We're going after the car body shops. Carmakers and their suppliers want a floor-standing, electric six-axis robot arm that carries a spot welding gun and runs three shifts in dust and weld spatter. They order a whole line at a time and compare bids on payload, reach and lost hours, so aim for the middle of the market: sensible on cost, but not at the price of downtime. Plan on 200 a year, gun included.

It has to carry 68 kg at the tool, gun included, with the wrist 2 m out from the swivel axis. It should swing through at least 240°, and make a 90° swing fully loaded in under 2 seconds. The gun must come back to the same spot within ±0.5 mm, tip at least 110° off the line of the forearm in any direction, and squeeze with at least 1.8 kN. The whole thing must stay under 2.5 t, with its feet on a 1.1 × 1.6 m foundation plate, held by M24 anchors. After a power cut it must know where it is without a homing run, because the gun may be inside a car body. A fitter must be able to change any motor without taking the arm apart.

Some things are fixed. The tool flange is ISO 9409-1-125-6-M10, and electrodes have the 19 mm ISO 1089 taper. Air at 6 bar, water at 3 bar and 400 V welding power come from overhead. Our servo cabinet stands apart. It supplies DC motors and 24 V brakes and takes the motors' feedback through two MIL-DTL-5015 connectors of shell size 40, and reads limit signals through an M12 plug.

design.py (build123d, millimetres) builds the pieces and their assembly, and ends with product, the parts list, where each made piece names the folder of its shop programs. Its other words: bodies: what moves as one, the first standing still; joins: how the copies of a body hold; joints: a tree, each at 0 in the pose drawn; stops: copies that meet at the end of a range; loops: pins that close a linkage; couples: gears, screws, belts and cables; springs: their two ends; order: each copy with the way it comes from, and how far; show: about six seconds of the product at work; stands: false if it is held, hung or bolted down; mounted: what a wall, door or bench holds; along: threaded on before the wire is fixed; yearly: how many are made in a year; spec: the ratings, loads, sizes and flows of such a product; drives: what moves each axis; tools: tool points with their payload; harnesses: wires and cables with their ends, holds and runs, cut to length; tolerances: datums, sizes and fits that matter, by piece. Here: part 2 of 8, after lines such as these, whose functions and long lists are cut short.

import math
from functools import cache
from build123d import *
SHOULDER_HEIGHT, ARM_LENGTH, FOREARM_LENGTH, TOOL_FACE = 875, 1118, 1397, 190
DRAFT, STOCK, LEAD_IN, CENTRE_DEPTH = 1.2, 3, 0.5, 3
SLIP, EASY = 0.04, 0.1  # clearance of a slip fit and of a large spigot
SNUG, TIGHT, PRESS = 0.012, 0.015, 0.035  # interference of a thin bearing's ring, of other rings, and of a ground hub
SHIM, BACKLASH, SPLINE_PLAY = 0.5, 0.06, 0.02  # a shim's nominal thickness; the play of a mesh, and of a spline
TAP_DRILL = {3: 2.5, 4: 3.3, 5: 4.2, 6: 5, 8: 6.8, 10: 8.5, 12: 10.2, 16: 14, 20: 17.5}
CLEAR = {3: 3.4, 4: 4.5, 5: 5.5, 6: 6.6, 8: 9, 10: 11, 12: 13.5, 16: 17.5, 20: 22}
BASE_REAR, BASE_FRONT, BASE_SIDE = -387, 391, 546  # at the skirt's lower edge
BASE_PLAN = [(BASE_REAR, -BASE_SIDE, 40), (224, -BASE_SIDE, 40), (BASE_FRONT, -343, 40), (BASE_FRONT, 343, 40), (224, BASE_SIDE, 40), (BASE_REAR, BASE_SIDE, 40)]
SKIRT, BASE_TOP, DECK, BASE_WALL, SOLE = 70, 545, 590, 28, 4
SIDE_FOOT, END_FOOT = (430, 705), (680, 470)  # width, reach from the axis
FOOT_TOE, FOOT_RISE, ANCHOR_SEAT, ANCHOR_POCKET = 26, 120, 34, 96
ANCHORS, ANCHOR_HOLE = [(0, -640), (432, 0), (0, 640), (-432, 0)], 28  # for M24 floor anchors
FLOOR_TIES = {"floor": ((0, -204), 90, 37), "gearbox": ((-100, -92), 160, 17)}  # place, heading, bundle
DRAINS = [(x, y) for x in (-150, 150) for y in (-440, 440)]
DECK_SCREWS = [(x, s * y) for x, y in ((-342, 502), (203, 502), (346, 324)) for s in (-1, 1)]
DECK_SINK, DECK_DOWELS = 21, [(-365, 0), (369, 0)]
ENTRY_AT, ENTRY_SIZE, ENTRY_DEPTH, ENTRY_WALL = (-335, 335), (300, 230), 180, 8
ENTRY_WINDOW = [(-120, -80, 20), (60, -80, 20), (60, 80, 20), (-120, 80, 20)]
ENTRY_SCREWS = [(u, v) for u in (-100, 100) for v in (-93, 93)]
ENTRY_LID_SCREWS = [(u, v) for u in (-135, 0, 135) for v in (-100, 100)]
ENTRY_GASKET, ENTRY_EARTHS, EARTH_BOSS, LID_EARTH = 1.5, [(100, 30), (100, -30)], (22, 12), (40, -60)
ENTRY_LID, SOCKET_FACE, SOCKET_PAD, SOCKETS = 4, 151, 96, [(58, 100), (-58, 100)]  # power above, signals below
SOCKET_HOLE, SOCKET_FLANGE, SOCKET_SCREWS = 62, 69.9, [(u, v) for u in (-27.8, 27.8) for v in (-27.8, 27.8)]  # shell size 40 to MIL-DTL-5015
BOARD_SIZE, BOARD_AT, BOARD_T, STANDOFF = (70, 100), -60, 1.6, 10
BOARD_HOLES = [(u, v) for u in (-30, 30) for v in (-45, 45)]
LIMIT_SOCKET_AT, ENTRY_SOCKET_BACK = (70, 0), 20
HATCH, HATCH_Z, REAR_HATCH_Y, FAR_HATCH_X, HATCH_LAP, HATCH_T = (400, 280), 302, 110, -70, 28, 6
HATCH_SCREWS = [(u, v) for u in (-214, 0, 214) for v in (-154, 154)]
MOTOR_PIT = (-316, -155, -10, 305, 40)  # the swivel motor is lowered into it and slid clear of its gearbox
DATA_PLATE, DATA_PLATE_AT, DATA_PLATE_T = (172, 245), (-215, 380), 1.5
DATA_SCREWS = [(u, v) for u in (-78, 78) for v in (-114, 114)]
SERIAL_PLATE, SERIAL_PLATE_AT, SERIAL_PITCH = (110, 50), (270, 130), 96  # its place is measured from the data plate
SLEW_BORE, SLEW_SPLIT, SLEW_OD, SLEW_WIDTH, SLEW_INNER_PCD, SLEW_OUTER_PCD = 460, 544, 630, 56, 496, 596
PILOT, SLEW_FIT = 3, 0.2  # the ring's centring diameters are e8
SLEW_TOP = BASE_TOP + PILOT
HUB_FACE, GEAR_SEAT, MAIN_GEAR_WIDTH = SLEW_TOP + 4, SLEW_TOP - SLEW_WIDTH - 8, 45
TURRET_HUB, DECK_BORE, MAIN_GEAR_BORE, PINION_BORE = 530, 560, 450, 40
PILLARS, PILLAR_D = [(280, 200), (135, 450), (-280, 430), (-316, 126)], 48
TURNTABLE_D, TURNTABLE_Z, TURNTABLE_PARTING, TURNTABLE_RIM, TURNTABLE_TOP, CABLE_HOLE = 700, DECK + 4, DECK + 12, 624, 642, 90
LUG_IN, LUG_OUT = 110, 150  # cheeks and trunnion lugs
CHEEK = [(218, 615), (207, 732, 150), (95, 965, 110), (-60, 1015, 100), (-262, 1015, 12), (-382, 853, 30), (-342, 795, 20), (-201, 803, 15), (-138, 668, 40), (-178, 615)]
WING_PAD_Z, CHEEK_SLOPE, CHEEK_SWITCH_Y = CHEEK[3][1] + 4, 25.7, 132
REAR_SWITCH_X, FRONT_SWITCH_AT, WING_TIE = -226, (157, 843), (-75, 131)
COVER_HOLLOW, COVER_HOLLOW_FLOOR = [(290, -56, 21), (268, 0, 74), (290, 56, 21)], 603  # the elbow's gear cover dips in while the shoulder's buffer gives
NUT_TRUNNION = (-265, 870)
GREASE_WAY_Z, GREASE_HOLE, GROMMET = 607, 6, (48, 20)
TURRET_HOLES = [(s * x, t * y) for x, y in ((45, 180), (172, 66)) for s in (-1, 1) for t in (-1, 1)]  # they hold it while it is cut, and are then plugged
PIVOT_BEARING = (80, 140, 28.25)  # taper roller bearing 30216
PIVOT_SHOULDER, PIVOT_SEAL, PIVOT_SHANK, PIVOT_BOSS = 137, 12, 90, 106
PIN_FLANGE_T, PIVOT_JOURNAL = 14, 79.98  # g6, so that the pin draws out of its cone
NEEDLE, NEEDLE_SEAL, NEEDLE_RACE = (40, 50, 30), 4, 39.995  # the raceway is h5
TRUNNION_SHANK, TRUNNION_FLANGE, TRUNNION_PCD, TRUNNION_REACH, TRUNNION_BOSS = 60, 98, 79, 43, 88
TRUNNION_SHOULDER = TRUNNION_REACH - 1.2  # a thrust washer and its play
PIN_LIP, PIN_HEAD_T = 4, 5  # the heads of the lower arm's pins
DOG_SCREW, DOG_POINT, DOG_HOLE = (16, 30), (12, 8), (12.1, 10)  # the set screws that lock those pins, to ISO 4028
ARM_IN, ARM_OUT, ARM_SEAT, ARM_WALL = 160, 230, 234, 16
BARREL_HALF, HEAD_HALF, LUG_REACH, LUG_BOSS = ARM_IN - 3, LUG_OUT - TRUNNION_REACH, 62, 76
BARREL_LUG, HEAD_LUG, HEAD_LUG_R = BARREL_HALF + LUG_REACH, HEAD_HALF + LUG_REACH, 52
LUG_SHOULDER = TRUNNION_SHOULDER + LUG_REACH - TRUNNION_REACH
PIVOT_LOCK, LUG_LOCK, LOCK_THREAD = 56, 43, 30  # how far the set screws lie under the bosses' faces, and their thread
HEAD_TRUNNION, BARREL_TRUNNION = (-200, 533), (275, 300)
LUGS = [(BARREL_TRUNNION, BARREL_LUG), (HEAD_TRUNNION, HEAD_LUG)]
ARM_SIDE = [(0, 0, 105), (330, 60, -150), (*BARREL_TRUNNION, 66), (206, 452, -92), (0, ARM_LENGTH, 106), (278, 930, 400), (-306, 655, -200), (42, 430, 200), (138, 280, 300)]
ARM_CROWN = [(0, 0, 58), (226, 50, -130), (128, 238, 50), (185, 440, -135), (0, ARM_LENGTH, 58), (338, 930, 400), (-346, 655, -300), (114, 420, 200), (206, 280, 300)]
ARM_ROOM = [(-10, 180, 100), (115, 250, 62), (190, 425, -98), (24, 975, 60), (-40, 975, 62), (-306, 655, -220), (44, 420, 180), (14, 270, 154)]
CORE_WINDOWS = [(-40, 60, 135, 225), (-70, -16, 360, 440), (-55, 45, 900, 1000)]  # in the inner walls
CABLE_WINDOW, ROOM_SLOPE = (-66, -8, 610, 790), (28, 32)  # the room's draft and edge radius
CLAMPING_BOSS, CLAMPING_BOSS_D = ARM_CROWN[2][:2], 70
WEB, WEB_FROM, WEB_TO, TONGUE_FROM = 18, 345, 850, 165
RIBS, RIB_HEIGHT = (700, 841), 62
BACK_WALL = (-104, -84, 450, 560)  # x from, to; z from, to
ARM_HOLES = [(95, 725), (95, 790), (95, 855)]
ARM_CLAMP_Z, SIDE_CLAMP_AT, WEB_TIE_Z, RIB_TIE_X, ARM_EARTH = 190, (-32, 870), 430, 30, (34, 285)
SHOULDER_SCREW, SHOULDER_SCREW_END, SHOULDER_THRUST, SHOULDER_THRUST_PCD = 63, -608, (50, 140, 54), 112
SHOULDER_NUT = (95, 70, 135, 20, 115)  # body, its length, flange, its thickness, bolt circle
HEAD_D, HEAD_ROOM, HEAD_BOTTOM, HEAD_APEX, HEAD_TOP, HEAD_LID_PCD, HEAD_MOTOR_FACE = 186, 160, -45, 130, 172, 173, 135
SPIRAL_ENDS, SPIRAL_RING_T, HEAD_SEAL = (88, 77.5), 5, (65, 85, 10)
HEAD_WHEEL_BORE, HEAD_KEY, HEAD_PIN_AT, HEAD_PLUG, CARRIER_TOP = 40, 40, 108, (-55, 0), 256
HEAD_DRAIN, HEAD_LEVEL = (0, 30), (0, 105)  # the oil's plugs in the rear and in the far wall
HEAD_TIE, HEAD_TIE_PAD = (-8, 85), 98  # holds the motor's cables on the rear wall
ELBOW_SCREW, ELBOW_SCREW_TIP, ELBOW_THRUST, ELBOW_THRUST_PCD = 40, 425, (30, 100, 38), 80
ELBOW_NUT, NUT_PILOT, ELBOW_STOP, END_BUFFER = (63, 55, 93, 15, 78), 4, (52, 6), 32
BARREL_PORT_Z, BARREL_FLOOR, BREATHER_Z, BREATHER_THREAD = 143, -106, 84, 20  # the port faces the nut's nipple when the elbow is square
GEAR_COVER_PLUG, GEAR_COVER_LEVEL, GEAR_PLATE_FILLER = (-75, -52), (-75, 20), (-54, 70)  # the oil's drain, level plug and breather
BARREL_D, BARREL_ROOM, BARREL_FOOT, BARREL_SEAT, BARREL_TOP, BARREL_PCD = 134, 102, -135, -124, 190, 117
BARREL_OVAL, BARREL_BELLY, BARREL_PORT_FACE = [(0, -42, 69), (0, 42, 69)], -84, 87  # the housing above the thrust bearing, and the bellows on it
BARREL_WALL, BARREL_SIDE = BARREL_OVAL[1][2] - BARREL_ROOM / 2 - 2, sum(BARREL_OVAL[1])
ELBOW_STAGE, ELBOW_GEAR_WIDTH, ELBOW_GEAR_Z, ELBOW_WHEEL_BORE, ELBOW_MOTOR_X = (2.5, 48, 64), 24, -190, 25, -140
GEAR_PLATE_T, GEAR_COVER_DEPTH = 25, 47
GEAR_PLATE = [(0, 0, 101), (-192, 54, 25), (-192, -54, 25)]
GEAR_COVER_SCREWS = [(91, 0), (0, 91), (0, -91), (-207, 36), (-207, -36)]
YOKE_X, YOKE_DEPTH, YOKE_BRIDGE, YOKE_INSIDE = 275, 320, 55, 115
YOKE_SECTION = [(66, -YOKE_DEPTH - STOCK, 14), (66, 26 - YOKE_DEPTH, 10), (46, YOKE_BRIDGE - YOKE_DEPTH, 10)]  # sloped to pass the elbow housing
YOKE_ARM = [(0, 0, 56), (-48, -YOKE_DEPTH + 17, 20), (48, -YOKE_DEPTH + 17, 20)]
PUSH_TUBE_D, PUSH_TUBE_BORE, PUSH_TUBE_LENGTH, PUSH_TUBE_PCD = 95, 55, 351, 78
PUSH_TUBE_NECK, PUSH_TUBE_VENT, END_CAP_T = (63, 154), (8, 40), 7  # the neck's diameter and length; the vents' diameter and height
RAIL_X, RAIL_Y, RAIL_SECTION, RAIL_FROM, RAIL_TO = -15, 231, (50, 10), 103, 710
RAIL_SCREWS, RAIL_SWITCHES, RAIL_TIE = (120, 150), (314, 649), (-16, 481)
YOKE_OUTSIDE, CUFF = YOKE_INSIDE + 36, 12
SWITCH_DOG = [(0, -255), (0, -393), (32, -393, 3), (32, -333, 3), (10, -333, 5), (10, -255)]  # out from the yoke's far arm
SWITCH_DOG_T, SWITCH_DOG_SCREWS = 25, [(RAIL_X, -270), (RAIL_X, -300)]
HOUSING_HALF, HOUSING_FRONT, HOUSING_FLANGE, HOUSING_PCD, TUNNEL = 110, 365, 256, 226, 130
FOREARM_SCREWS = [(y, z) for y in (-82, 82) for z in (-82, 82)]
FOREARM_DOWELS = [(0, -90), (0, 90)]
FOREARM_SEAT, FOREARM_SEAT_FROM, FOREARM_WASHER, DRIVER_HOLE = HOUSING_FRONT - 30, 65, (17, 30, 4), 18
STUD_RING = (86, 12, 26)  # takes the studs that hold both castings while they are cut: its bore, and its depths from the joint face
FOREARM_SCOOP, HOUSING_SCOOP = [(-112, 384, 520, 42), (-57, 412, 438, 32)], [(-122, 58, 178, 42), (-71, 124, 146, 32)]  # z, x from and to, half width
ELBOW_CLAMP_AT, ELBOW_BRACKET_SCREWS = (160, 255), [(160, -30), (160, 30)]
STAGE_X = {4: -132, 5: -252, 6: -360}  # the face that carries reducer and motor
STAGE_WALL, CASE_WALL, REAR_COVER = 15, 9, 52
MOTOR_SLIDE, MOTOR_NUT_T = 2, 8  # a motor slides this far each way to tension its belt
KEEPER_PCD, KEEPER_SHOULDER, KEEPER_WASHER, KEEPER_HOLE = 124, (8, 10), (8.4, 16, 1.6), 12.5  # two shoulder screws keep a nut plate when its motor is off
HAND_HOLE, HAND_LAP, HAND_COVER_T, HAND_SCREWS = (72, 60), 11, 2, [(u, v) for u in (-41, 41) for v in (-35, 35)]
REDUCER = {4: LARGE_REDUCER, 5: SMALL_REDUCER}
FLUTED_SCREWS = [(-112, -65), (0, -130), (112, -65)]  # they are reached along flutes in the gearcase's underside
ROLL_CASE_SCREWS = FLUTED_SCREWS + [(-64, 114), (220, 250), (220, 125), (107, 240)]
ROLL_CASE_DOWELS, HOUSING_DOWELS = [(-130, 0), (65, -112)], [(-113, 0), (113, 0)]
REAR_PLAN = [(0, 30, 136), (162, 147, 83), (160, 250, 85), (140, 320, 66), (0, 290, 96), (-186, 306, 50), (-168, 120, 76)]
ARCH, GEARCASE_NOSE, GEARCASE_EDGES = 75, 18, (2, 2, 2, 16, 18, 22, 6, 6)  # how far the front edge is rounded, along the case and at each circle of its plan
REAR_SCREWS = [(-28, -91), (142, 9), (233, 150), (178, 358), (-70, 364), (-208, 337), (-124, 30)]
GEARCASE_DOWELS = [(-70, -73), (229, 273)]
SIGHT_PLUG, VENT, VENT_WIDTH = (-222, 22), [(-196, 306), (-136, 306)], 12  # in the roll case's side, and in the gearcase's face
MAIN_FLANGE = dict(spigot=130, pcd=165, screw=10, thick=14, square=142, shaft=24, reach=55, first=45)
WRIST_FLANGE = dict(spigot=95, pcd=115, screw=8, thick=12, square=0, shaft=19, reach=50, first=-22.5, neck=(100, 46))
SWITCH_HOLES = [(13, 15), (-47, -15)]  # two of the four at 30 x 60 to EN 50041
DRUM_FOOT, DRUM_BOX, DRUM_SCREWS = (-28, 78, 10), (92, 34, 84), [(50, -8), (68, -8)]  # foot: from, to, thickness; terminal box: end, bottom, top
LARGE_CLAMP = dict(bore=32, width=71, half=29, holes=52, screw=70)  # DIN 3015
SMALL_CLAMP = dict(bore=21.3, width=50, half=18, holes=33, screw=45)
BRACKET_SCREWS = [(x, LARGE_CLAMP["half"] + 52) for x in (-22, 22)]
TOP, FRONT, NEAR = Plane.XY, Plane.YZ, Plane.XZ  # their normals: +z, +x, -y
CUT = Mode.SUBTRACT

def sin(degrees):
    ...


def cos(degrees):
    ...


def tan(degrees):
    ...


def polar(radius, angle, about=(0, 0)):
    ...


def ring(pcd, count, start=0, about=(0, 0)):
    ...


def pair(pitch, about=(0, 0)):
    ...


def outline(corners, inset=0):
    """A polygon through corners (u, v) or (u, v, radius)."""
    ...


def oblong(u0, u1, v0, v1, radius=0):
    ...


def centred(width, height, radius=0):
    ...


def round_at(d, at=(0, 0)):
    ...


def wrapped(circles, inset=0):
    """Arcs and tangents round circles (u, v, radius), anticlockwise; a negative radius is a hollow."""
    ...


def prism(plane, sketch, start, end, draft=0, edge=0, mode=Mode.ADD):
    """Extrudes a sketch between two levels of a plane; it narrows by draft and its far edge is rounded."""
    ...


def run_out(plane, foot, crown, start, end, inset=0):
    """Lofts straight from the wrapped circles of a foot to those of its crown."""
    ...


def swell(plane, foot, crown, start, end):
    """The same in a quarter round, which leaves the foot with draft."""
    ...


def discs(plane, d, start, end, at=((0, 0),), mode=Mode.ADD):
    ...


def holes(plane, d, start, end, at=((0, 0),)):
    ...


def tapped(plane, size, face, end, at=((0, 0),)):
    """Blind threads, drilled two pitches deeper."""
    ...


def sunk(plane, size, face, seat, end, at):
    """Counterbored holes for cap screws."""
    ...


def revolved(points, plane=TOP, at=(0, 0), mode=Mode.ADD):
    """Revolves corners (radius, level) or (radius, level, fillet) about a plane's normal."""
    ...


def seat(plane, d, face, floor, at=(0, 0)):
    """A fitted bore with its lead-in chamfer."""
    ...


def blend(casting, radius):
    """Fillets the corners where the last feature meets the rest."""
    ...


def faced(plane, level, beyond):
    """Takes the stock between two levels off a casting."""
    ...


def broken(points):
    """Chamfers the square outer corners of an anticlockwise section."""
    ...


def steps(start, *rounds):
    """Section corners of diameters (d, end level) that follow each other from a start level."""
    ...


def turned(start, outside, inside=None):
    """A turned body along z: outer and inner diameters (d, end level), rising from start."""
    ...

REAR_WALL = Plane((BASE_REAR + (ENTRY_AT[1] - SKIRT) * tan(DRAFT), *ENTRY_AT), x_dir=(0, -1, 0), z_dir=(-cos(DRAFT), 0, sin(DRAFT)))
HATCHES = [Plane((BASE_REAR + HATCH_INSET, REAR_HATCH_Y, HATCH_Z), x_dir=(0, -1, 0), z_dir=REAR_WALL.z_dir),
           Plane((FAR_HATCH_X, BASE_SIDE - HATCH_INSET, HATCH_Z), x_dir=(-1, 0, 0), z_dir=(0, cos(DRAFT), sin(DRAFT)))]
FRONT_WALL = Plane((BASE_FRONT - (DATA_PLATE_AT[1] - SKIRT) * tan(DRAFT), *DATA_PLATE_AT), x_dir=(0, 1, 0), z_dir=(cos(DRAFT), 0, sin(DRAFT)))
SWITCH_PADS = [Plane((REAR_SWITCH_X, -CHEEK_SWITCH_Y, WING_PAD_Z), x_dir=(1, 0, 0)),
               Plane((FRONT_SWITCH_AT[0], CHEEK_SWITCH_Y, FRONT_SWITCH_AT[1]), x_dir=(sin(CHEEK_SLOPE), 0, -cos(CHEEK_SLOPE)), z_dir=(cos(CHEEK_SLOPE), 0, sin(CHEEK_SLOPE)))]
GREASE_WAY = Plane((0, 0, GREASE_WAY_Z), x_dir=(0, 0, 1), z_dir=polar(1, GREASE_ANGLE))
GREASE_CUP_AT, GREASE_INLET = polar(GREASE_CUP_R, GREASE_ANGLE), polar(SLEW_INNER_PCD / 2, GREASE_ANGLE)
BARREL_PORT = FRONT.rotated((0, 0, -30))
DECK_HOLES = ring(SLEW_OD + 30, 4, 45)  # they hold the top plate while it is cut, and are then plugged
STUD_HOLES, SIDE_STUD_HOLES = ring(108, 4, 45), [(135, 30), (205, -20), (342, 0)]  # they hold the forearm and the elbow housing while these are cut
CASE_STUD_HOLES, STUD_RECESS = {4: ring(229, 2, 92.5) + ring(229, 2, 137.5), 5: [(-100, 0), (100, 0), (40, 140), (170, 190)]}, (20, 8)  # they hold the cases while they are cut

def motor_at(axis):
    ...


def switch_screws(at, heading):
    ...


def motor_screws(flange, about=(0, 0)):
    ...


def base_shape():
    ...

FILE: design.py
@cache
def base_room():
    """The hollow of the base, which runs down into the feet"""
    floor, ledge, pocket = SOLE + BASE_WALL, SKIRT + BASE_WALL, ANCHOR_POCKET / 2 + BASE_WALL
    with BuildPart() as room:
        for plane, (wide, _), toe, instep in ((FRONT, SIDE_FOOT, 650, 520), (NEAR, END_FOOT, 430, 360)):
            prism(plane, outline([(-toe, floor, 6), (toe, floor, 6), (instep, ledge), (-instep, ledge)]), BASE_WALL - wide / 2, wide / 2 - BASE_WALL)
        for s in (-1, 1):
            prism(TOP, oblong(-pocket, pocket, s * (BASE_SIDE - 5), s * 800, 25), floor, ledge, mode=CUT)
            prism(TOP, oblong(s * (BASE_FRONT + 2 - BASE_WALL), s * 600, -pocket, pocket, 25), floor, ledge, mode=CUT)
        prism(TOP, outline(BASE_PLAN, BASE_WALL), ledge, BASE_TOP + 60, DRAFT)
        for at in DECK_SCREWS:
            revolved([(0, BASE_TOP - 110), (14, BASE_TOP - 110), (30, BASE_TOP - 60), (30, BASE_TOP + STOCK), (0, BASE_TOP + STOCK)], at=at, mode=CUT)
        prism(REAR_WALL, outline(ENTRY_WINDOW), -2 * BASE_WALL, 0)
        for wall in HATCHES:
            prism(wall, centred(*HATCH, 40), -1.2 * BASE_WALL, 0)
        prism(TOP, oblong(*MOTOR_PIT), SOLE, floor)
    return room.part


@cache
def base_casting():
    with BuildPart() as base:
        add(base_shape())
        add(base_room(), mode=CUT)
    return base.part


def make_base():
    with BuildPart() as base:
        add(base_casting())
        faced(TOP, BASE_TOP, BASE_TOP + 10)
        faced(TOP, 0, -10)
        tapped(TOP, 20, BASE_TOP, BASE_TOP - 40, DECK_SCREWS)
        holes(TOP, 10, BASE_TOP, BASE_TOP - 22, DECK_DOWELS)
        holes(TOP, ANCHOR_HOLE, 0, ANCHOR_SEAT, ANCHORS)
        holes(TOP, CLEAR[8], SOLE, SOLE + BASE_WALL, DRAINS)
        holes(TOP, 8, SOLE, SOLE + BASE_WALL, [at[::-1] for at in BRACKET_SCREWS])
        holes(TOP, 4, SOLE, SOLE + BASE_WALL, [at for at, _, _ in FLOOR_TIES.values()])
        holes(REAR_WALL, 8, 0, -BASE_WALL - 1, ENTRY_SCREWS)
        tapped(FRONT_WALL, 4, 0, -10, DATA_SCREWS + pair(SERIAL_PITCH, SERIAL_PLATE_AT))
        for wall in HATCHES:
            tapped(wall, 8, 0, -17, HATCH_SCREWS)
    return base.part


def make_hatch_cover():
    with BuildPart() as cover:
        prism(TOP, centred(*(side + 2 * HATCH_LAP for side in HATCH), 14), 0, HATCH_T)
        holes(TOP, CLEAR[8], 0, HATCH_T, HATCH_SCREWS)
    return cover.part


def make_top_plate():
    with BuildPart() as plate:
        prism(TOP, outline(BASE_PLAN, 6), BASE_TOP, DECK)
        seat(TOP, DECK_BORE, DECK, BASE_TOP)
        seat(TOP, SLEW_OD, BASE_TOP, SLEW_TOP)
        tapped(TOP, 16, SLEW_TOP, SLEW_TOP + 26, ring(SLEW_OUTER_PCD, 16))
        tapped(TOP, 20, BASE_TOP, BASE_TOP + 34, PILLARS)
        sunk(TOP, 20, DECK, DECK - DECK_SINK, BASE_TOP, DECK_SCREWS)
        holes(TOP, 10, BASE_TOP, DECK, DECK_DOWELS)
        holes(TOP, CLEAR[8], BASE_TOP, DECK, DECK_HOLES)
    return plate.part


@cache
def entry_box_casting():
    wide, high = ENTRY_SIZE
    with BuildPart() as box:
        prism(TOP, centred(wide, high, 16), 0, ENTRY_DEPTH + STOCK, DRAFT)
        prism(TOP, oblong(wide / 2 - 2 * ENTRY_WALL, SOCKET_FACE + 6, -SOCKET_PAD, SOCKET_PAD, 5), 0, ENTRY_DEPTH + STOCK, DRAFT)  # pad for the sockets
        prism(TOP, oblong(-wide / 2, ENTRY_WALL - wide / 2, -92, 92), 0, 100)  # pad that it stands on while that one is milled
        prism(TOP, centred(wide - 2 * ENTRY_WALL, high - 2 * ENTRY_WALL, 10), ENTRY_WALL, ENTRY_DEPTH + STOCK, DRAFT, mode=CUT)
        discs(TOP, 19, ENTRY_WALL, ENTRY_DEPTH + STOCK, ENTRY_LID_SCREWS)
        for at in ENTRY_EARTHS:
            prism(TOP, round_at(EARTH_BOSS[0], at), ENTRY_WALL, EARTH_BOSS[1], 10)
        prism(TOP, outline(ENTRY_WINDOW), 0, ENTRY_WALL, mode=CUT)
    return box.part


def make_entry_box():
    with BuildPart() as box:
        add(entry_box_casting())
        faced(TOP, ENTRY_DEPTH, ENTRY_DEPTH + 10)
        faced(FRONT, SOCKET_FACE, SOCKET_FACE + 10)
        tapped(TOP, 5, ENTRY_DEPTH, ENTRY_DEPTH - 14, ENTRY_LID_SCREWS)
        holes(TOP, CLEAR[8], 0, ENTRY_WALL, ENTRY_SCREWS)
        holes(TOP, 6, 0, EARTH_BOSS[1], ENTRY_EARTHS)
        holes(FRONT, SOCKET_HOLE, SOCKET_FACE, SOCKET_FACE - 15, SOCKETS)
        holes(FRONT, 4, SOCKET_FACE, SOCKET_FACE - 15, [(y + u, z + v) for y, z in SOCKETS for u, v in SOCKET_SCREWS])
    return box.part


def make_entry_lid():
    with BuildPart() as lid:
        prism(TOP, centred(ENTRY_SIZE[0] - 7, ENTRY_SIZE[1] - 7, 12), 0, ENTRY_LID)
        holes(TOP, CLEAR[5], 0, ENTRY_LID, ENTRY_LID_SCREWS)
        holes(TOP, 3, 0, ENTRY_LID, [(BOARD_AT + u, v) for u, v in BOARD_HOLES])
        holes(TOP, 16, 0, ENTRY_LID, [LIMIT_SOCKET_AT])  # M16 x 1.5
        holes(TOP, CLEAR[6], 0, ENTRY_LID, [LID_EARTH])
    return lid.part


def make_entry_gasket():
    with BuildPart() as gasket:
        prism(TOP, centred(*(side - 7 for side in ENTRY_SIZE), 12), 0, ENTRY_GASKET)
        prism(TOP, centred(*(side - 7 - 2 * ENTRY_WALL for side in ENTRY_SIZE), 6), 0, ENTRY_GASKET, mode=CUT)
        discs(TOP, 19, 0, ENTRY_GASKET, ENTRY_LID_SCREWS)
        holes(TOP, CLEAR[5], 0, ENTRY_GASKET, ENTRY_LID_SCREWS)
    return gasket.part


def make_data_plate():
    with BuildPart() as plate:
        prism(TOP, centred(*DATA_PLATE, 4), 0, DATA_PLATE_T)
        holes(TOP, CLEAR[4], 0, DATA_PLATE_T, DATA_SCREWS)
    return plate.part


def make_serial_plate():
    with BuildPart() as plate:
        prism(TOP, centred(*SERIAL_PLATE, 4), 0, DATA_PLATE_T)
        holes(TOP, CLEAR[4], 0, DATA_PLATE_T, pair(SERIAL_PITCH))
    return plate.part


# ======== Turret and lower arm

def cored_pocket(side, at):
    """A main pivot's pocket as cast, with room for grease behind the bearing"""
    prism(NEAR, round_at(PIVOT_BEARING[1] - 8, at), side * (LUG_OUT + STOCK), side * 103, 4, 3, CUT)


def pivot_pocket(side, at):
    """Seat of a main pivot's bearing cup and lip seal"""
    floor = PIVOT_SHOULDER - PIVOT_BEARING[2]
    seat(NEAR, PIVOT_BEARING[1] - 2 * TIGHT, side * LUG_OUT, side * floor, at)


def trunnion_eye(side, face, at):
    """Bore and threads for a trunnion pin in a lug."""
    holes(NEAR, TRUNNION_FLANGE + 12, side * face, side * (face + 5), [at])
    seat(NEAR, TRUNNION_SHANK, side * face, side * (face - 42), at)
    tapped(NEAR, 8, side * face, side * (face - 18), ring(TRUNNION_PCD, 4, 45, at))


def needle_seat(side, face, at=(0, 0)):
    holes(NEAR, TRUNNION_BOSS + 8, side * face, side * (face + 5), [at])
    seat(NEAR, NEEDLE[1] - TIGHT, side * face, side * (face - NEEDLE_SEAL - NEEDLE[2]), at)


@cache
def turret_casting():
    pivot = (0, SHOULDER_HEIGHT)
    with BuildPart() as turret:
        rim, hub, spigot = TURNTABLE_D / 2, TURRET_HUB / 2 + STOCK, SLEW_BORE / 2 + STOCK
        revolved([(CABLE_HOLE / 2, TURNTABLE_PARTING - 1, 8), (spigot - 22, TURNTABLE_PARTING - 1, 12), (spigot - 18, HUB_FACE - 5), (spigot, HUB_FACE - 5), (spigot, HUB_FACE - STOCK), (hub, HUB_FACE - STOCK),
                  (hub + 1, TURNTABLE_Z), (rim - 0.5, TURNTABLE_Z, 3), (rim, TURNTABLE_PARTING), (rim - 1, TURNTABLE_RIM, 10), (rim - 65, TURNTABLE_RIM), (125, TURNTABLE_TOP), (CABLE_HOLE / 2, TURNTABLE_TOP, 8)])
        prism(TOP, wrapped(COVER_HOLLOW), TURNTABLE_RIM + 3, COVER_HOLLOW_FLOOR, 15, 6, CUT)
        for s in (-1, 1):
            prism(NEAR, outline(CHEEK), s * LUG_IN, s * (LUG_OUT - 2), DRAFT, 8)
            prism(NEAR, round_at(190, pivot), s * (LUG_OUT - 4), s * (LUG_OUT + STOCK), 10)
            revolved([(0, s * (LUG_IN + 1)), (95, s * (LUG_IN + 1)), (87, s * (LUG_IN - 20), 5), (0, s * (LUG_IN - 20))], NEAR, pivot)
            blend(turret, 6)
            cored_pocket(s, pivot)
            prism(NEAR, round_at(TRUNNION_FLANGE + 10, NUT_TRUNNION), s * (LUG_OUT - 4), s * (LUG_OUT + STOCK), 10)
        for pad, ends in zip(SWITCH_PADS, (DRUM_FOOT[:2], (-56, 22))):
            prism(pad, oblong(*ends, -20, 20, 5), -24, 0)
        prism(TOP, oblong(WING_TIE[0] - 18, WING_TIE[0] + 10, LUG_IN + 2, LUG_OUT - 5, 4), WING_PAD_Z - 16, WING_PAD_Z)
        discs(TOP, 50, TURNTABLE_RIM - 5, TURNTABLE_RIM + 12, [GREASE_CUP_AT])
    return turret.part


def make_turret():
    with BuildPart() as turret:
        add(turret_casting())
        revolved([(SLEW_BORE / 2 - SLIP, HUB_FACE - 10), (TURRET_HUB / 2 + 8, HUB_FACE - 10), (TURRET_HUB / 2 + 8, DECK + 1), (TURRET_HUB / 2, DECK + 1), (TURRET_HUB / 2, HUB_FACE), (SLEW_BORE / 2 - SLIP, HUB_FACE)], mode=CUT)
        sunk(TOP, 16, TURNTABLE_TOP, HUB_FACE + 58, HUB_FACE, ring(SLEW_INNER_PCD, 12, 15))
        holes(TOP, CLEAR[8], HUB_FACE, TURNTABLE_TOP, TURRET_HOLES)
        tapped(TOP, 10, TURNTABLE_RIM + 12, GREASE_WAY_Z + 3, [GREASE_CUP_AT])
        holes(GREASE_WAY, 10, TURNTABLE_D / 2, TURNTABLE_D / 2 - 15)
        holes(GREASE_WAY, TAP_DRILL[10], TURNTABLE_D / 2, SLEW_INNER_PCD / 2 - 4)
        holes(TOP, GREASE_HOLE, HUB_FACE, GREASE_WAY_Z, [GREASE_INLET])
        tapped(TOP, 4, WING_PAD_Z, WING_PAD_Z - 10, [WING_TIE])
        tapped(TOP, 8, TURNTABLE_TOP, TURNTABLE_TOP - 18, BRACKET_SCREWS)
        for s in (-1, 1):
            holes(NEAR, 200, s * LUG_OUT, s * (LUG_OUT + 5), [(0, SHOULDER_HEIGHT)])
            pivot_pocket(s, (0, SHOULDER_HEIGHT))
            trunnion_eye(s, LUG_OUT, NUT_TRUNNION)
        for pad, points in zip(SWITCH_PADS, (DRUM_SCREWS, SWITCH_HOLES)):
            tapped(pad, 5, 0, -14, points)
    return turret.part


@cache
def arm_side():
    """The near side of the lower arm: a crowned box section with a boss at each pin."""
    with BuildPart() as room:
        prism(NEAR, wrapped(ARM_ROOM), ARM_IN + ARM_WALL, ARM_OUT - ARM_WALL, *ROOM_SLOPE)
        holes(NEAR, 36, ARM_IN, ARM_OUT, [CLAMPING_BOSS])
        for window in CORE_WINDOWS:
            prism(NEAR, oblong(*window, 25), ARM_IN, ARM_IN + ARM_WALL)
    with BuildPart() as side:
        swell(NEAR, ARM_SIDE, ARM_CROWN, ARM_IN, ARM_OUT)
        prism(NEAR, round_at(LUG_BOSS + 22, BARREL_TRUNNION), ARM_IN + 6, BARREL_LUG + STOCK, 11)
        prism(NEAR, round_at(CLAMPING_BOSS_D, CLAMPING_BOSS), ARM_OUT, ARM_SEAT, 20)
        for z in (0, ARM_LENGTH):
            prism(NEAR, round_at(PIVOT_BOSS + 4, (0, z)), ARM_OUT, ARM_SEAT + STOCK, 20)
            prism(NEAR, round_at(PIVOT_SHANK - 7, (0, z)), ARM_SEAT + STOCK, ARM_IN, 2, mode=CUT)
        add(room.part, mode=CUT)
    return side.part

@cache
def lower_arm_casting():
    x0, x1, z0, z1 = BACK_WALL
    with BuildPart() as arm:
        prism(NEAR, oblong(0, WEB, WEB_FROM, WEB_TO, 6), -ARM_IN, ARM_IN)
        prism(FRONT, outline([(-90, WEB_FROM + 10), (-42, TONGUE_FROM, 15), (42, TONGUE_FROM, 15), (90, WEB_FROM + 10)]), 0, WEB)  # carries the cable clamp
        prism(FRONT, oblong(-75, 75, RIBS[0] + 13, RIBS[1] - 13, 30), -1, WEB + 1, mode=CUT)  # way of the elbow cables
        for z in RIBS:
            prism(NEAR, oblong(6, RIB_HEIGHT, z - 9, z + 9, 6), -ARM_IN, ARM_IN)
        prism(NEAR, oblong(x0, x1, z0, z1, 8), -ARM_IN, ARM_IN)
        add([arm_side(), arm_side().mirror(NEAR)])
        for s in (-1, 1):  # the lugs under the shoulder's gear head
            prism(NEAR, wrapped([(*HEAD_TRUNNION, HEAD_LUG_R), (x0, z0 + 16, 26), (x0, z1 - 16, 26)]), s * LUG_IN, s * (HEAD_LUG - 4), 3, 18)
            prism(NEAR, round_at(LUG_BOSS + 4, HEAD_TRUNNION), s * (HEAD_LUG - 12), s * (HEAD_LUG + STOCK), 8)
        holes(NEAR, TRUNNION_SHANK - 8, -ARM_OUT, ARM_OUT, [HEAD_TRUNNION, BARREL_TRUNNION])
        prism(NEAR, oblong(*CABLE_WINDOW, 26), -ARM_IN, -ARM_OUT - 1, -4, mode=CUT)
    return arm.part


def make_lower_arm():
    thread, wide, mouth = DOG_SCREW[0], CLEAR[DOG_SCREW[0]], PIVOT_SHANK / 2 + LOCK_THREAD
    lock = [(0, 0), (thread / 2, 0), (thread / 2, mouth - (wide - thread) / 2 / tan(59)), *steps(mouth, (wide, 2 * mouth)), (0, 2 * mouth)]
    with BuildPart() as arm:
        add(lower_arm_casting())
        for s in (-1, 1):
            for z in (0, ARM_LENGTH):
                holes(NEAR, PIVOT_BOSS + 6, s * ARM_SEAT, s * (ARM_SEAT + 5), [(0, z)])
                seat(NEAR, PIVOT_SHANK, s * ARM_SEAT, s * ARM_IN, (0, z))
                for t in (-1, 1):
                    revolved([(r, t * x) for r, x in lock], FRONT, (s * (ARM_SEAT - PIVOT_LOCK), z), CUT)
            for (x, z), face in LUGS:
                holes(NEAR, LUG_BOSS + 6, s * face, s * ARM_SEAT, [(x, z)])
                seat(NEAR, TRUNNION_SHANK, s * face, s * (face - LUG_REACH), (x, z))
                holes(FRONT, thread, x, x + math.copysign(80, x), [(s * (face - LUG_LOCK), z)])
            holes(NEAR, CLEAR[8], s * ARM_IN, s * ARM_SEAT, [CLAMPING_BOSS, *ARM_HOLES])
        holes(FRONT, 6, 0, WEB, pair(LARGE_CLAMP["holes"], (0, ARM_CLAMP_Z)) + [ARM_EARTH])
        holes(NEAR, 6, -ARM_OUT, ARM_WALL + 5 - ARM_OUT, pair(SMALL_CLAMP["holes"], SIDE_CLAMP_AT))
        holes(FRONT, 4, 0, WEB, [(0, WEB_TIE_Z)])
        holes(TOP, 4, RIBS[1] - 9, RIBS[1] + 9, [(RIB_TIE_X, 0)])
    return arm.part


def make_pivot_pin():
    """Its long nose finds the cone, the dogs of two set screws lock it in the arm, and the thread in its head draws it out."""
    reach, journal = ARM_SEAT - SHIM - PIVOT_SHOULDER, PIVOT_JOURNAL / 2
    with BuildPart() as pin:
        revolved(broken([(0, -reach - 28), (journal - 2, -reach - 28), *steps(-reach - 24, (PIVOT_JOURNAL, -reach), (PIVOT_SHANK - SLIP, 0), (PIVOT_SHANK + 2 * PIN_LIP, PIN_HEAD_T)), (0, PIN_HEAD_T)]))
        tapped(TOP, 12, PIN_HEAD_T, PIN_HEAD_T - 20)
        for s in (-1, 1):
            holes(FRONT, DOG_HOLE[0], s * PIVOT_SHANK / 2, s * (PIVOT_SHANK / 2 - DOG_HOLE[1]), [(0, -PIVOT_LOCK)])
    return pin.part


def make_pivot_shim():
    """It lies between the pin's shoulder and the cone, and its thickness is picked to preload the taper bearings"""
    with BuildPart() as shim:
        discs(TOP, PIVOT_SHANK - 0.5, 0, SHIM)
        holes(TOP, PIVOT_BEARING[0] + 0.4, 0, SHIM)
    return shim.part


def make_trunnion_pin():
    """Grease goes through it from a nipple, and comes back through the needles and past the seal."""
    with BuildPart() as pin:
        turned(1 - TRUNNION_REACH - NEEDLE_SEAL - NEEDLE[2], [(NEEDLE_RACE, -TRUNNION_SHOULDER), (TRUNNION_SHANK - SLIP, 0), (TRUNNION_FLANGE, PIN_FLANGE_T)])
        holes(TOP, TAP_DRILL[6], PIN_FLANGE_T, -2 * TRUNNION_REACH)
        holes(TOP, 6, PIN_FLANGE_T, PIN_FLANGE_T - 8)
        sunk(TOP, 8, PIN_FLANGE_T, 6, 0, ring(TRUNNION_PCD, 4, 45))
    return pin.part


def make_lug_pin():
    """The trunnion pin of the lower arm's lugs; the dog of a set screw locks it."""
    with BuildPart() as pin:
        turned(1 - LUG_REACH - NEEDLE_SEAL - NEEDLE[2], [(NEEDLE_RACE, -LUG_SHOULDER), (TRUNNION_SHANK - SLIP, 0), (TRUNNION_SHANK + 2 * PIN_LIP, PIN_HEAD_T)])
        holes(TOP, TAP_DRILL[6], PIN_HEAD_T, -2 * LUG_REACH)
        holes(TOP, 6, PIN_HEAD_T, PIN_HEAD_T - 8)
        holes(FRONT, DOG_HOLE[0], TRUNNION_SHANK / 2, TRUNNION_SHANK / 2 - DOG_HOLE[1], [(0, -LUG_LOCK)])
    return pin.part


# ======== Housings of the screw drives

@cache
def shoulder_head_casting():
    half, apex, flange = LUG_OUT - TRUNNION_REACH, (0, HEAD_APEX), MAIN_FLANGE["square"] / 2
    with BuildPart() as head:
        revolved([(0, HEAD_BOTTOM - STOCK), (80, HEAD_BOTTOM - STOCK), (84, 40, 30), (HEAD_D / 2, 70, 30), (HEAD_D / 2, HEAD_TOP + STOCK), (0, HEAD_TOP + STOCK)])
        discs(NEAR, TRUNNION_BOSS, -half - STOCK, half + STOCK)
        prism(NEAR, oblong(-52, 52, HEAD_APEX - 60, HEAD_TOP - 2, 20), 60, HEAD_MOTOR_FACE - 20)
        prism(FRONT, oblong(-23, 23, HEAD_TIE[1] - 12, HEAD_TIE[1] + 12, 6), -HEAD_ROOM / 2, -HEAD_TIE_PAD, 8)
        prism(NEAR, oblong(-flange, flange, HEAD_APEX - flange, HEAD_APEX + flange, 12), HEAD_MOTOR_FACE - 22, HEAD_MOTOR_FACE - SHIM + STOCK)
        revolved([(0, HEAD_BOTTOM - 5), (66, HEAD_BOTTOM - 5), (66, -STOCK), (38, -STOCK), (38, 22, 3), (70, 22, 6), (70, 45), (HEAD_ROOM / 2, 75), (HEAD_ROOM / 2, HEAD_TOP + 5), (0, HEAD_TOP + 5)], mode=CUT)
        holes(NEAR, 62, 50, HEAD_MOTOR_FACE + 5, [apex])
    return head.part


def make_shoulder_head():
    apex = (0, HEAD_APEX)
    with BuildPart() as head:
        add(shoulder_head_casting())
        faced(TOP, HEAD_BOTTOM, HEAD_BOTTOM - 10)
        holes(TOP, HEAD_D + 2, HEAD_TOP, HEAD_TOP + 5)
        faced(NEAR, HEAD_MOTOR_FACE - SHIM, HEAD_MOTOR_FACE + 10)
        seat(TOP, SHOULDER_THRUST[1], HEAD_BOTTOM, 0)
        seat(TOP, HEAD_SEAL[1], 0, HEAD_SEAL[2] + 3)
        holes(TOP, 10, 0, 22, ring(SHOULDER_THRUST_PCD, 8))
        tapped(TOP, 6, HEAD_TOP, HEAD_TOP - 14, ring(HEAD_LID_PCD, 6))
        holes(FRONT, 10, -HEAD_D / 2, -HEAD_SEAL[1] / 2, [HEAD_DRAIN])  # M10 x 1
        holes(NEAR, 10, -HEAD_D / 2 - 1, 0, [HEAD_LEVEL])
        tapped(FRONT, 4, -HEAD_TIE_PAD, 9 - HEAD_TIE_PAD, [HEAD_TIE])
        seat(NEAR, MAIN_FLANGE["spigot"], HEAD_MOTOR_FACE - SHIM, HEAD_MOTOR_FACE - 4, apex)
        holes(NEAR, 10, HEAD_MOTOR_FACE, HEAD_MOTOR_FACE - 22, motor_screws(MAIN_FLANGE, apex))
        for s in (-1, 1):
            needle_seat(s, LUG_OUT - TRUNNION_REACH)
    return head.part


def make_head_lid():
    with BuildPart() as lid:
        turned(-3, [(HEAD_ROOM - 3, 0), (HEAD_D, 6)])
        holes(TOP, CLEAR[6], 0, 6, ring(HEAD_LID_PCD, 6))
        holes(TOP, 10, -3, 6, [HEAD_PLUG])
    return lid.part


def make_motor_shim():
    """Its thickness is picked to set the head pinion's tooth contact; the shim under the wheel sets the backlash"""
    with BuildPart() as shim:
        prism(TOP, centred(MAIN_FLANGE["square"], MAIN_FLANGE["square"], 12), 0, SHIM)
        holes(TOP, MAIN_FLANGE["spigot"] + 1, 0, SHIM)
        holes(TOP, CLEAR[10], 0, SHIM, motor_screws(MAIN_FLANGE))
    return shim.part


def spiral_ring(end, pcd):
    """It centres one end of the spiral cover"""
    discs(TOP, SHOULDER_THRUST[1], 0, SPIRAL_RING_T)
    holes(TOP, SPIRAL_ENDS[end] + 1, 0, SPIRAL_RING_T)
    holes(TOP, CLEAR[10], 0, SPIRAL_RING_T, ring(pcd, 8))


def make_lower_spiral_ring():
    with BuildPart() as plate:
        spiral_ring(0, SHOULDER_NUT[4])
    return plate.part


def make_upper_spiral_ring():
    with BuildPart() as plate:
        spiral_ring(1, SHOULDER_THRUST_PCD)
    return plate.part


@cache
def nut_carrier_casting():
    half = LUG_OUT - TRUNNION_REACH
    with BuildPart() as carrier:
        revolved([(0, -48), (64, -48, 4), (64, CARRIER_TOP - 50, 10), (70, CARRIER_TOP - 34, 10), (70, CARRIER_TOP + STOCK), (0, CARRIER_TOP + STOCK)])
        discs(NEAR, TRUNNION_BOSS, -half - STOCK, half + STOCK)
        revolved([(0, -50), (50, -50), (50, CARRIER_TOP - 44), (44, CARRIER_TOP - 32), (44, CARRIER_TOP + 5), (0, CARRIER_TOP + 5)], mode=CUT)
    return carrier.part


def make_nut_carrier():
    with BuildPart() as carrier:
        add(nut_carrier_casting())
        faced(TOP, CARRIER_TOP, CARRIER_TOP + 10)
        seat(TOP, SHOULDER_NUT[0], CARRIER_TOP, CARRIER_TOP - 45)
        tapped(TOP, 10, CARRIER_TOP, CARRIER_TOP - 23, ring(SHOULDER_NUT[4], 8))
        for s in (-1, 1):
            needle_seat(s, LUG_OUT - TRUNNION_REACH)
    return carrier.part


@cache
def elbow_barrel_casting():
    with BuildPart() as barrel:
        prism(TOP, wrapped(BARREL_OVAL), BARREL_TOP, BARREL_BELLY, edge=34)
        discs(NEAR, TRUNNION_BOSS - 12, -BARREL_HALF - STOCK, BARREL_HALF + STOCK)
        blend(barrel, 8)
        prism(NEAR, oblong(RAIL_X - 14, RAIL_X + 14, RAIL_SCREWS[0] - 13, RAIL_SCREWS[1] + 13, 8), 0, -RAIL_Y - STOCK)  # arm for the switch rail
        blend(barrel, 3)
        discs(TOP, BARREL_D, BARREL_FOOT - STOCK, 0)
        prism(BARREL_PORT, round_at(54, (0, BARREL_PORT_Z)), BARREL_PORT_FACE - 27, BARREL_PORT_FACE, 33)
        prism(TOP, wrapped(BARREL_OVAL, BARREL_WALL), BARREL_TOP, BARREL_BELLY + BARREL_WALL, edge=18, mode=CUT)
        revolved([(0, BARREL_FOOT - 5), (28, BARREL_FOOT - 5), (28, BARREL_FLOOR, 3), (BARREL_ROOM / 2, BARREL_FLOOR, 3), (BARREL_ROOM / 2, 0), (0, 0)], mode=CUT)
    return barrel.part


def make_elbow_barrel():
    with BuildPart() as barrel:
        add(elbow_barrel_casting())
        faced(TOP, BARREL_FOOT, BARREL_FOOT - 10)
        faced(NEAR, -RAIL_Y, -RAIL_Y - 10)
        seat(TOP, ELBOW_THRUST[1], BARREL_FOOT, BARREL_SEAT)
        holes(TOP, ELBOW_NUT[0] + 2, BARREL_SEAT, BARREL_FLOOR)  # the nut dips into it as the buffer gives
        holes(TOP, 8, BARREL_SEAT, BARREL_FLOOR, ring(ELBOW_THRUST_PCD, 6))
        holes(NEAR, BREATHER_THREAD, 0, -BARREL_SIDE, [(0, BREATHER_Z)])  # M20 x 1.5
        tapped(TOP, 8, BARREL_FOOT, BARREL_FOOT + 17, ring(BARREL_PCD, 4, 45))
        holes(BARREL_PORT, TAP_DRILL[10], 0, BARREL_PORT_FACE, [(0, BARREL_PORT_Z)])
        holes(BARREL_PORT, 10, BARREL_PORT_FACE - 15, BARREL_PORT_FACE, [(0, BARREL_PORT_Z)])
        tapped(NEAR, 8, -RAIL_Y, 18 - RAIL_Y, [(RAIL_X, z) for z in RAIL_SCREWS])
        for s in (-1, 1):
            needle_seat(s, BARREL_HALF)
    return barrel.part


def make_gear_plate():
    motor = (ELBOW_MOTOR_X, 0)
    with BuildPart() as plate:
        prism(TOP, wrapped(GEAR_PLATE), -GEAR_PLATE_T, 0)
        seat(TOP, ELBOW_THRUST[1], 0, -GEAR_PLATE_T)
        seat(TOP, MAIN_FLANGE["spigot"], 0, -GEAR_PLATE_T, motor)
        holes(TOP, 10, 0, -GEAR_PLATE_T, motor_screws(MAIN_FLANGE, motor))
        holes(TOP, 6, 0, -GEAR_PLATE_T, GEAR_COVER_SCREWS)
        holes(TOP, 10, 0, -GEAR_PLATE_T, [GEAR_PLATE_FILLER])  # M10 x 1
        sunk(TOP, 8, -GEAR_PLATE_T, -16, 0, ring(BARREL_PCD, 4, 45))
    return plate.part


@cache
def gear_cover_casting():
    with BuildPart() as room:
        prism(TOP, wrapped(GEAR_PLATE, 8), -STOCK, GEAR_COVER_DEPTH - 7, DRAFT, 7)
        holes(TOP, 14, -STOCK, GEAR_COVER_DEPTH, GEAR_COVER_SCREWS)
    with BuildPart() as cover:
        prism(TOP, wrapped(GEAR_PLATE), -STOCK, GEAR_COVER_DEPTH, DRAFT, 14)
        add(room.part, mode=CUT)
    return cover.part


def make_gear_cover():
    with BuildPart() as cover:
        add(gear_cover_casting())
        faced(TOP, 0, -10)
        sunk(TOP, 6, GEAR_COVER_DEPTH, 28, 0, GEAR_COVER_SCREWS)
        holes(TOP, 10, GEAR_COVER_DEPTH, 0, [GEAR_COVER_PLUG])  # M10 x 1
        holes(NEAR, 10, 0, GEAR_PLATE[0][2], [GEAR_COVER_LEVEL])
    return cover.part


@cache
def yoke_casting():
    inside = YOKE_INSIDE
    with BuildPart() as yoke:
        prism(NEAR, outline(YOKE_SECTION + [(-x, z, r) for x, z, r in YOKE_SECTION[::-1]]), -inside, inside)
        for s in (-1, 1):
            prism(NEAR, wrapped(YOKE_ARM), s * inside, s * YOKE_OUTSIDE, 2, 10)
            prism(NEAR, round_at(TRUNNION_FLANGE + 8), s * (inside + 10), s * (HOUSING_HALF + TRUNNION_REACH + STOCK), 3)
    return yoke.part


def make_yoke():
    with BuildPart() as yoke:
        add(yoke_casting())
        faced(TOP, -YOKE_DEPTH, -YOKE_DEPTH - 10)
        seat(TOP, PUSH_TUBE_D, -YOKE_DEPTH, PILOT - YOKE_DEPTH)
        holes(TOP, PUSH_TUBE_NECK[0] + 1, -YOKE_DEPTH, YOKE_BRIDGE - YOKE_DEPTH)
        holes(TOP, CLEAR[8], -YOKE_DEPTH, YOKE_BRIDGE - YOKE_DEPTH, ring(PUSH_TUBE_PCD, 6, 30))
        for s in (-1, 1):
            trunnion_eye(s, HOUSING_HALF + TRUNNION_REACH, (0, 0))
        tapped(NEAR, 6, -YOKE_OUTSIDE, 13 - YOKE_OUTSIDE, SWITCH_DOG_SCREWS)
    return yoke.part


def make_switch_dog():
    """For the last 35 mm at each end of the stroke it lies under the head of a sensor on the rail"""
    with BuildPart() as dog:
        prism(FRONT, outline(SWITCH_DOG), RAIL_X - SWITCH_DOG_T / 2, RAIL_X + SWITCH_DOG_T / 2)
        holes(NEAR, CLEAR[6], 0, -SWITCH_DOG[-1][0], SWITCH_DOG_SCREWS)
    return dog.part


def make_switch_rail():
    wide, thick = RAIL_SECTION
    with BuildPart() as rail:
        prism(TOP, centred(wide, thick), RAIL_FROM, RAIL_TO)
        holes(NEAR, CLEAR[8], -thick, thick, [(0, z) for z in RAIL_SCREWS])
        holes(NEAR, 5, -thick, thick, [at for z, heading in zip(RAIL_SWITCHES, (-90, 90)) for at in switch_screws((0, z), heading)])
        holes(NEAR, 4, -thick, thick, [RAIL_TIE])
    return rail.part


# ======== Elbow housing, wrist drive cases and forearm

def stud_ring(side):
    bore, near, far = STUD_RING
    revolved([(r, HOUSING_FRONT + side * x) for r, x in ((bore / 2, near), (TUNNEL / 2 + 12, near), (TUNNEL / 2 + 12, far), (bore / 2, far))], FRONT)


@cache
def elbow_housing_casting():
    rear, front, side = STAGE_X[4] - STOCK, HOUSING_FRONT + STOCK, 2 * HOUSING_HALF
    with BuildPart() as housing:
        prism(FRONT, centred(side - 4, side, 16), -60, front)
        for at in ring(side * math.sqrt(2), 4, 45):  # flutes that lead to the forearm's screws
            revolved([(0, 105), (20, 105), (55, 190, 60), (55, FOREARM_SEAT - STOCK), (0, FOREARM_SEAT - STOCK)], FRONT, at, CUT)
        revolved([(0, rear), (HOUSING_FLANGE / 2, rear), (HOUSING_FLANGE / 2, 30, 150), (100, 125), (0, 125)], FRONT)
        for y, z in FOREARM_SCREWS:  # notches in which the driver's holes come out square
            prism(FRONT, wrapped([(y, z, 12), (1.5 * y, 1.5 * z, 12)]), 115, 200, mode=CUT)
        for s in (-1, 1):
            prism(NEAR, round_at(204), s * 60, s * (LUG_OUT + STOCK), 4)
            blend(housing, 6)
            cored_pocket(s, (0, 0))
            prism(NEAR, round_at(TRUNNION_BOSS, (YOKE_X, 0)), s * 100, s * (HOUSING_HALF + STOCK), 10)
        revolved([(0, rear - 1), (101, rear - 1), (101, rear + 29, 4), (88, rear + 36, 4), (88, 90, 40), (TUNNEL / 2 + 5, 200, 40), (TUNNEL / 2, front + 1), (0, front + 1)], FRONT, mode=CUT)
        stud_ring(-1)
        add(scoop(HOUSING_SCOOP, 16))
        add(scoop(HOUSING_SCOOP), mode=CUT)
    return housing.part


def make_elbow_housing():
    rear = STAGE_X[4]
    with BuildPart() as housing:
        add(elbow_housing_casting())
        faced(FRONT, rear, rear - 10)
        faced(FRONT, HOUSING_FRONT, HOUSING_FRONT + 10)
        tapped(FRONT, 10, rear, rear + 24, ring(HOUSING_PCD, 8, 25))
        holes(FRONT, 8, rear, rear + 14, HOUSING_DOWELS)
        for s, t in ((s, t) for s in (-1, 1) for t in (-1, 1)):  # milled seats for the screws' washers
            prism(NEAR, wrapped([(FOREARM_SEAT - 11, t * z, 11) for z in (FOREARM_SEAT_FROM, HOUSING_HALF)]), s * FOREARM_SEAT_FROM, s * HOUSING_HALF, mode=CUT)
        holes(FRONT, CLEAR[16], HOUSING_FRONT, FOREARM_SEAT, FOREARM_SCREWS)
        holes(FRONT, DRIVER_HOLE, rear, YOKE_X, FOREARM_SCREWS)
        holes(FRONT, CLEAR[8], HOUSING_FRONT, HOUSING_FRONT - STUD_RING[2], STUD_HOLES)
        holes(NEAR, CLEAR[8], -HOUSING_HALF, HOUSING_HALF, SIDE_STUD_HOLES)
        holes(FRONT, 8, HOUSING_FRONT, HOUSING_FRONT - 14, FOREARM_DOWELS)
        tapped(TOP, 8, HOUSING_HALF, HOUSING_HALF - 17, ELBOW_BRACKET_SCREWS)
        for s in (-1, 1):
            faced(NEAR, s * LUG_OUT, s * (LUG_OUT + 10))
            pivot_pocket(s, (0, 0))
            needle_seat(s, HOUSING_HALF, (YOKE_X, 0))
    return housing.part


def stage_seats(axis):
    """The seat of a wrist stage's reducer in its wall, the wide holes in which its motor slides, and the threads for keepers and hand cover"""
    face, back = STAGE_X[axis], STAGE_X[axis] - STAGE_WALL
    if axis in REDUCER:
        seat(FRONT, REDUCER[axis]["body"], face, back)
        holes(FRONT, REDUCER[axis]["screw"], face, back, ring(REDUCER[axis]["pcd"], REDUCER[axis]["screws"]))
        holes(FRONT, 6, face, back, ring(KEEPER_PCD, 2, WRIST_FLANGE["first"], motor_at(axis)))
        holes(HAND_WALLS[axis], 4, 1, -CASE_WALL - 1, HAND_SCREWS)
        holes(FRONT, CLEAR[8], face, back, CASE_STUD_HOLES[axis])
    seat(FRONT, WRIST_FLANGE["spigot"] + 2 * MOTOR_SLIDE, face, back, motor_at(axis))
    holes(FRONT, WRIST_FLANGE["screw"] + 2 * MOTOR_SLIDE, face, back, ring(WRIST_FLANGE["pcd"], 4, -WRIST_FLANGE["first"], motor_at(axis)))


def stage_case(axis, plan, bosses):
    """A tub that is open to the rear, with bosses for screws and dowels."""
    face, back, rim = STAGE_X[axis] + STOCK, STAGE_X[axis] - STAGE_WALL, STAGE_X[axis + 1] - STOCK
    prism(FRONT, wrapped(plan), face, rim, DRAFT)
    prism(FRONT, wrapped(plan, CASE_WALL), back, rim, DRAFT, mode=CUT)
    discs(FRONT, 17, back, rim, bosses)


def stage_cores(axis):
    face, back = STAGE_X[axis] + STOCK, STAGE_X[axis] - STAGE_WALL
    holes(FRONT, REDUCER[axis]["body"] - 8, face, back)
    holes(FRONT, WRIST_FLANGE["spigot"] - 8, face, back, [motor_at(axis)])
    for at in CASE_STUD_HOLES[axis]:
        prism(FRONT, round_at(STUD_RECESS[0], at), face, face - STUD_RECESS[1], 12, mode=CUT)
    prism(HAND_WALLS[axis], centred(*HAND_HOLE, 16), 1, -CASE_WALL - 1, mode=CUT)


def hand_wall(axis, first, second, along, parting):
    """A place on a case's flat wall between two circles of its plan, so far from the first, and beside the motor's pulley."""
    (*a, ra), (*b, rb), behind = first, second, 60
    facing = math.degrees(math.atan2(b[1] - a[1], b[0] - a[0]) - math.acos((ra - rb) / math.dist(a, b)))
    at = polar(along, facing + 90, polar(ra - (parting - STAGE_X[axis] + behind) * tan(DRAFT), facing, a))
    return Plane((STAGE_X[axis] - behind, *at), x_dir=(0, *polar(1, facing + 90)), z_dir=(-sin(DRAFT), *polar(cos(DRAFT), facing)))


ROLL_CASE_PLAN = [(0, 0, 142), (184, 60, -36), (205, 140, 35), (205, 235, 35), (*motor_at(4), 86)]  # waisted to pass the lower arm
GEARCASE_PLAN = REAR_PLAN[:-1] + [(*motor_at(6), -ARCH), (0, 38, 136)]
GEARCASE_PARTING = STAGE_X[5] + STOCK - GEARCASE_NOSE
GEARCASE_GIRTH = [(0, 0, ROLL_CASE_PLAN[0][2])] + [(y, z, r + (GEARCASE_PARTING - STAGE_X[6] + STOCK) * tan(DRAFT)) for y, z, r in GEARCASE_PLAN[1:]]
HAND_WALLS = {4: hand_wall(4, *ROLL_CASE_PLAN[2:4], 47.5, STAGE_X[4] + STOCK), 5: hand_wall(5, *GEARCASE_GIRTH[3:5], 90, GEARCASE_PARTING)}


@cache
def roll_case_casting():
    with BuildPart() as case:
        stage_case(4, ROLL_CASE_PLAN, ROLL_CASE_SCREWS + ROLL_CASE_DOWELS)
        stage_cores(4)
    return case.part


def make_roll_case():
    face, rim = STAGE_X[4], STAGE_X[5]
    with BuildPart() as case:
        add(roll_case_casting())
        faced(FRONT, face, face + 10)
        faced(FRONT, rim, rim - 10)
        stage_seats(4)
        holes(FRONT, CLEAR[10], face, face - STAGE_WALL, ring(HOUSING_PCD, 8, 25))
        holes(FRONT, 8, face, face - STAGE_WALL, HOUSING_DOWELS)
        tapped(FRONT, 8, rim, rim + 18, ROLL_CASE_SCREWS)
        holes(FRONT, 8, rim, rim + 14, ROLL_CASE_DOWELS)
        holes(NEAR, 10, 0, ROLL_CASE_PLAN[0][2], [SIGHT_PLUG])
    return case.part


def screw_flutes(wall=0):
    for y, z in FLUTED_SCREWS:
        prism(FRONT, wrapped([(y, z, 9), (1.3 * y, 1.3 * z, 22)], -wall), STAGE_X[5] - STAGE_WALL, STAGE_X[6] - 2 * STOCK, -DRAFT, mode=CUT)


@cache
def wrist_gearcase_casting():
    face, back, rim = STAGE_X[5] + STOCK, STAGE_X[5] - STAGE_WALL, STAGE_X[6] - STOCK
    with BuildPart() as room:
        run_out(FRONT, GEARCASE_GIRTH, GEARCASE_PLAN, back, rim, CASE_WALL)
        holes(FRONT, 17, back, rim, REAR_SCREWS + GEARCASE_DOWELS)
        holes(FRONT, 22, back, rim, ROLL_CASE_DOWELS)
        screw_flutes(CASE_WALL)
    with BuildPart() as case:
        run_out(FRONT, GEARCASE_GIRTH, GEARCASE_PLAN, GEARCASE_PARTING, rim)
        swell(FRONT, GEARCASE_GIRTH, [(y, z, r - edge) for (y, z, r), edge in zip(GEARCASE_GIRTH, GEARCASE_EDGES)], GEARCASE_PARTING, face)
        add(room.part, mode=CUT)
        screw_flutes()
        stage_cores(5)
    return case.part


def make_wrist_gearcase():
    face, rim = STAGE_X[5], STAGE_X[6]
    with BuildPart() as case:
        add(wrist_gearcase_casting())
        faced(FRONT, face, face + 10)
        faced(FRONT, rim, rim - 10)
        stage_seats(5)
        holes(FRONT, CLEAR[8], face, face - STAGE_WALL, ROLL_CASE_SCREWS)
        holes(FRONT, 8, face, face - 14, ROLL_CASE_DOWELS)
        tapped(FRONT, 8, rim, rim + 18, REAR_SCREWS)
        holes(FRONT, 8, rim, rim + 14, GEARCASE_DOWELS)
        prism(FRONT, wrapped([(*end, VENT_WIDTH / 2) for end in VENT]), face, face - STAGE_WALL, mode=CUT)
    return case.part
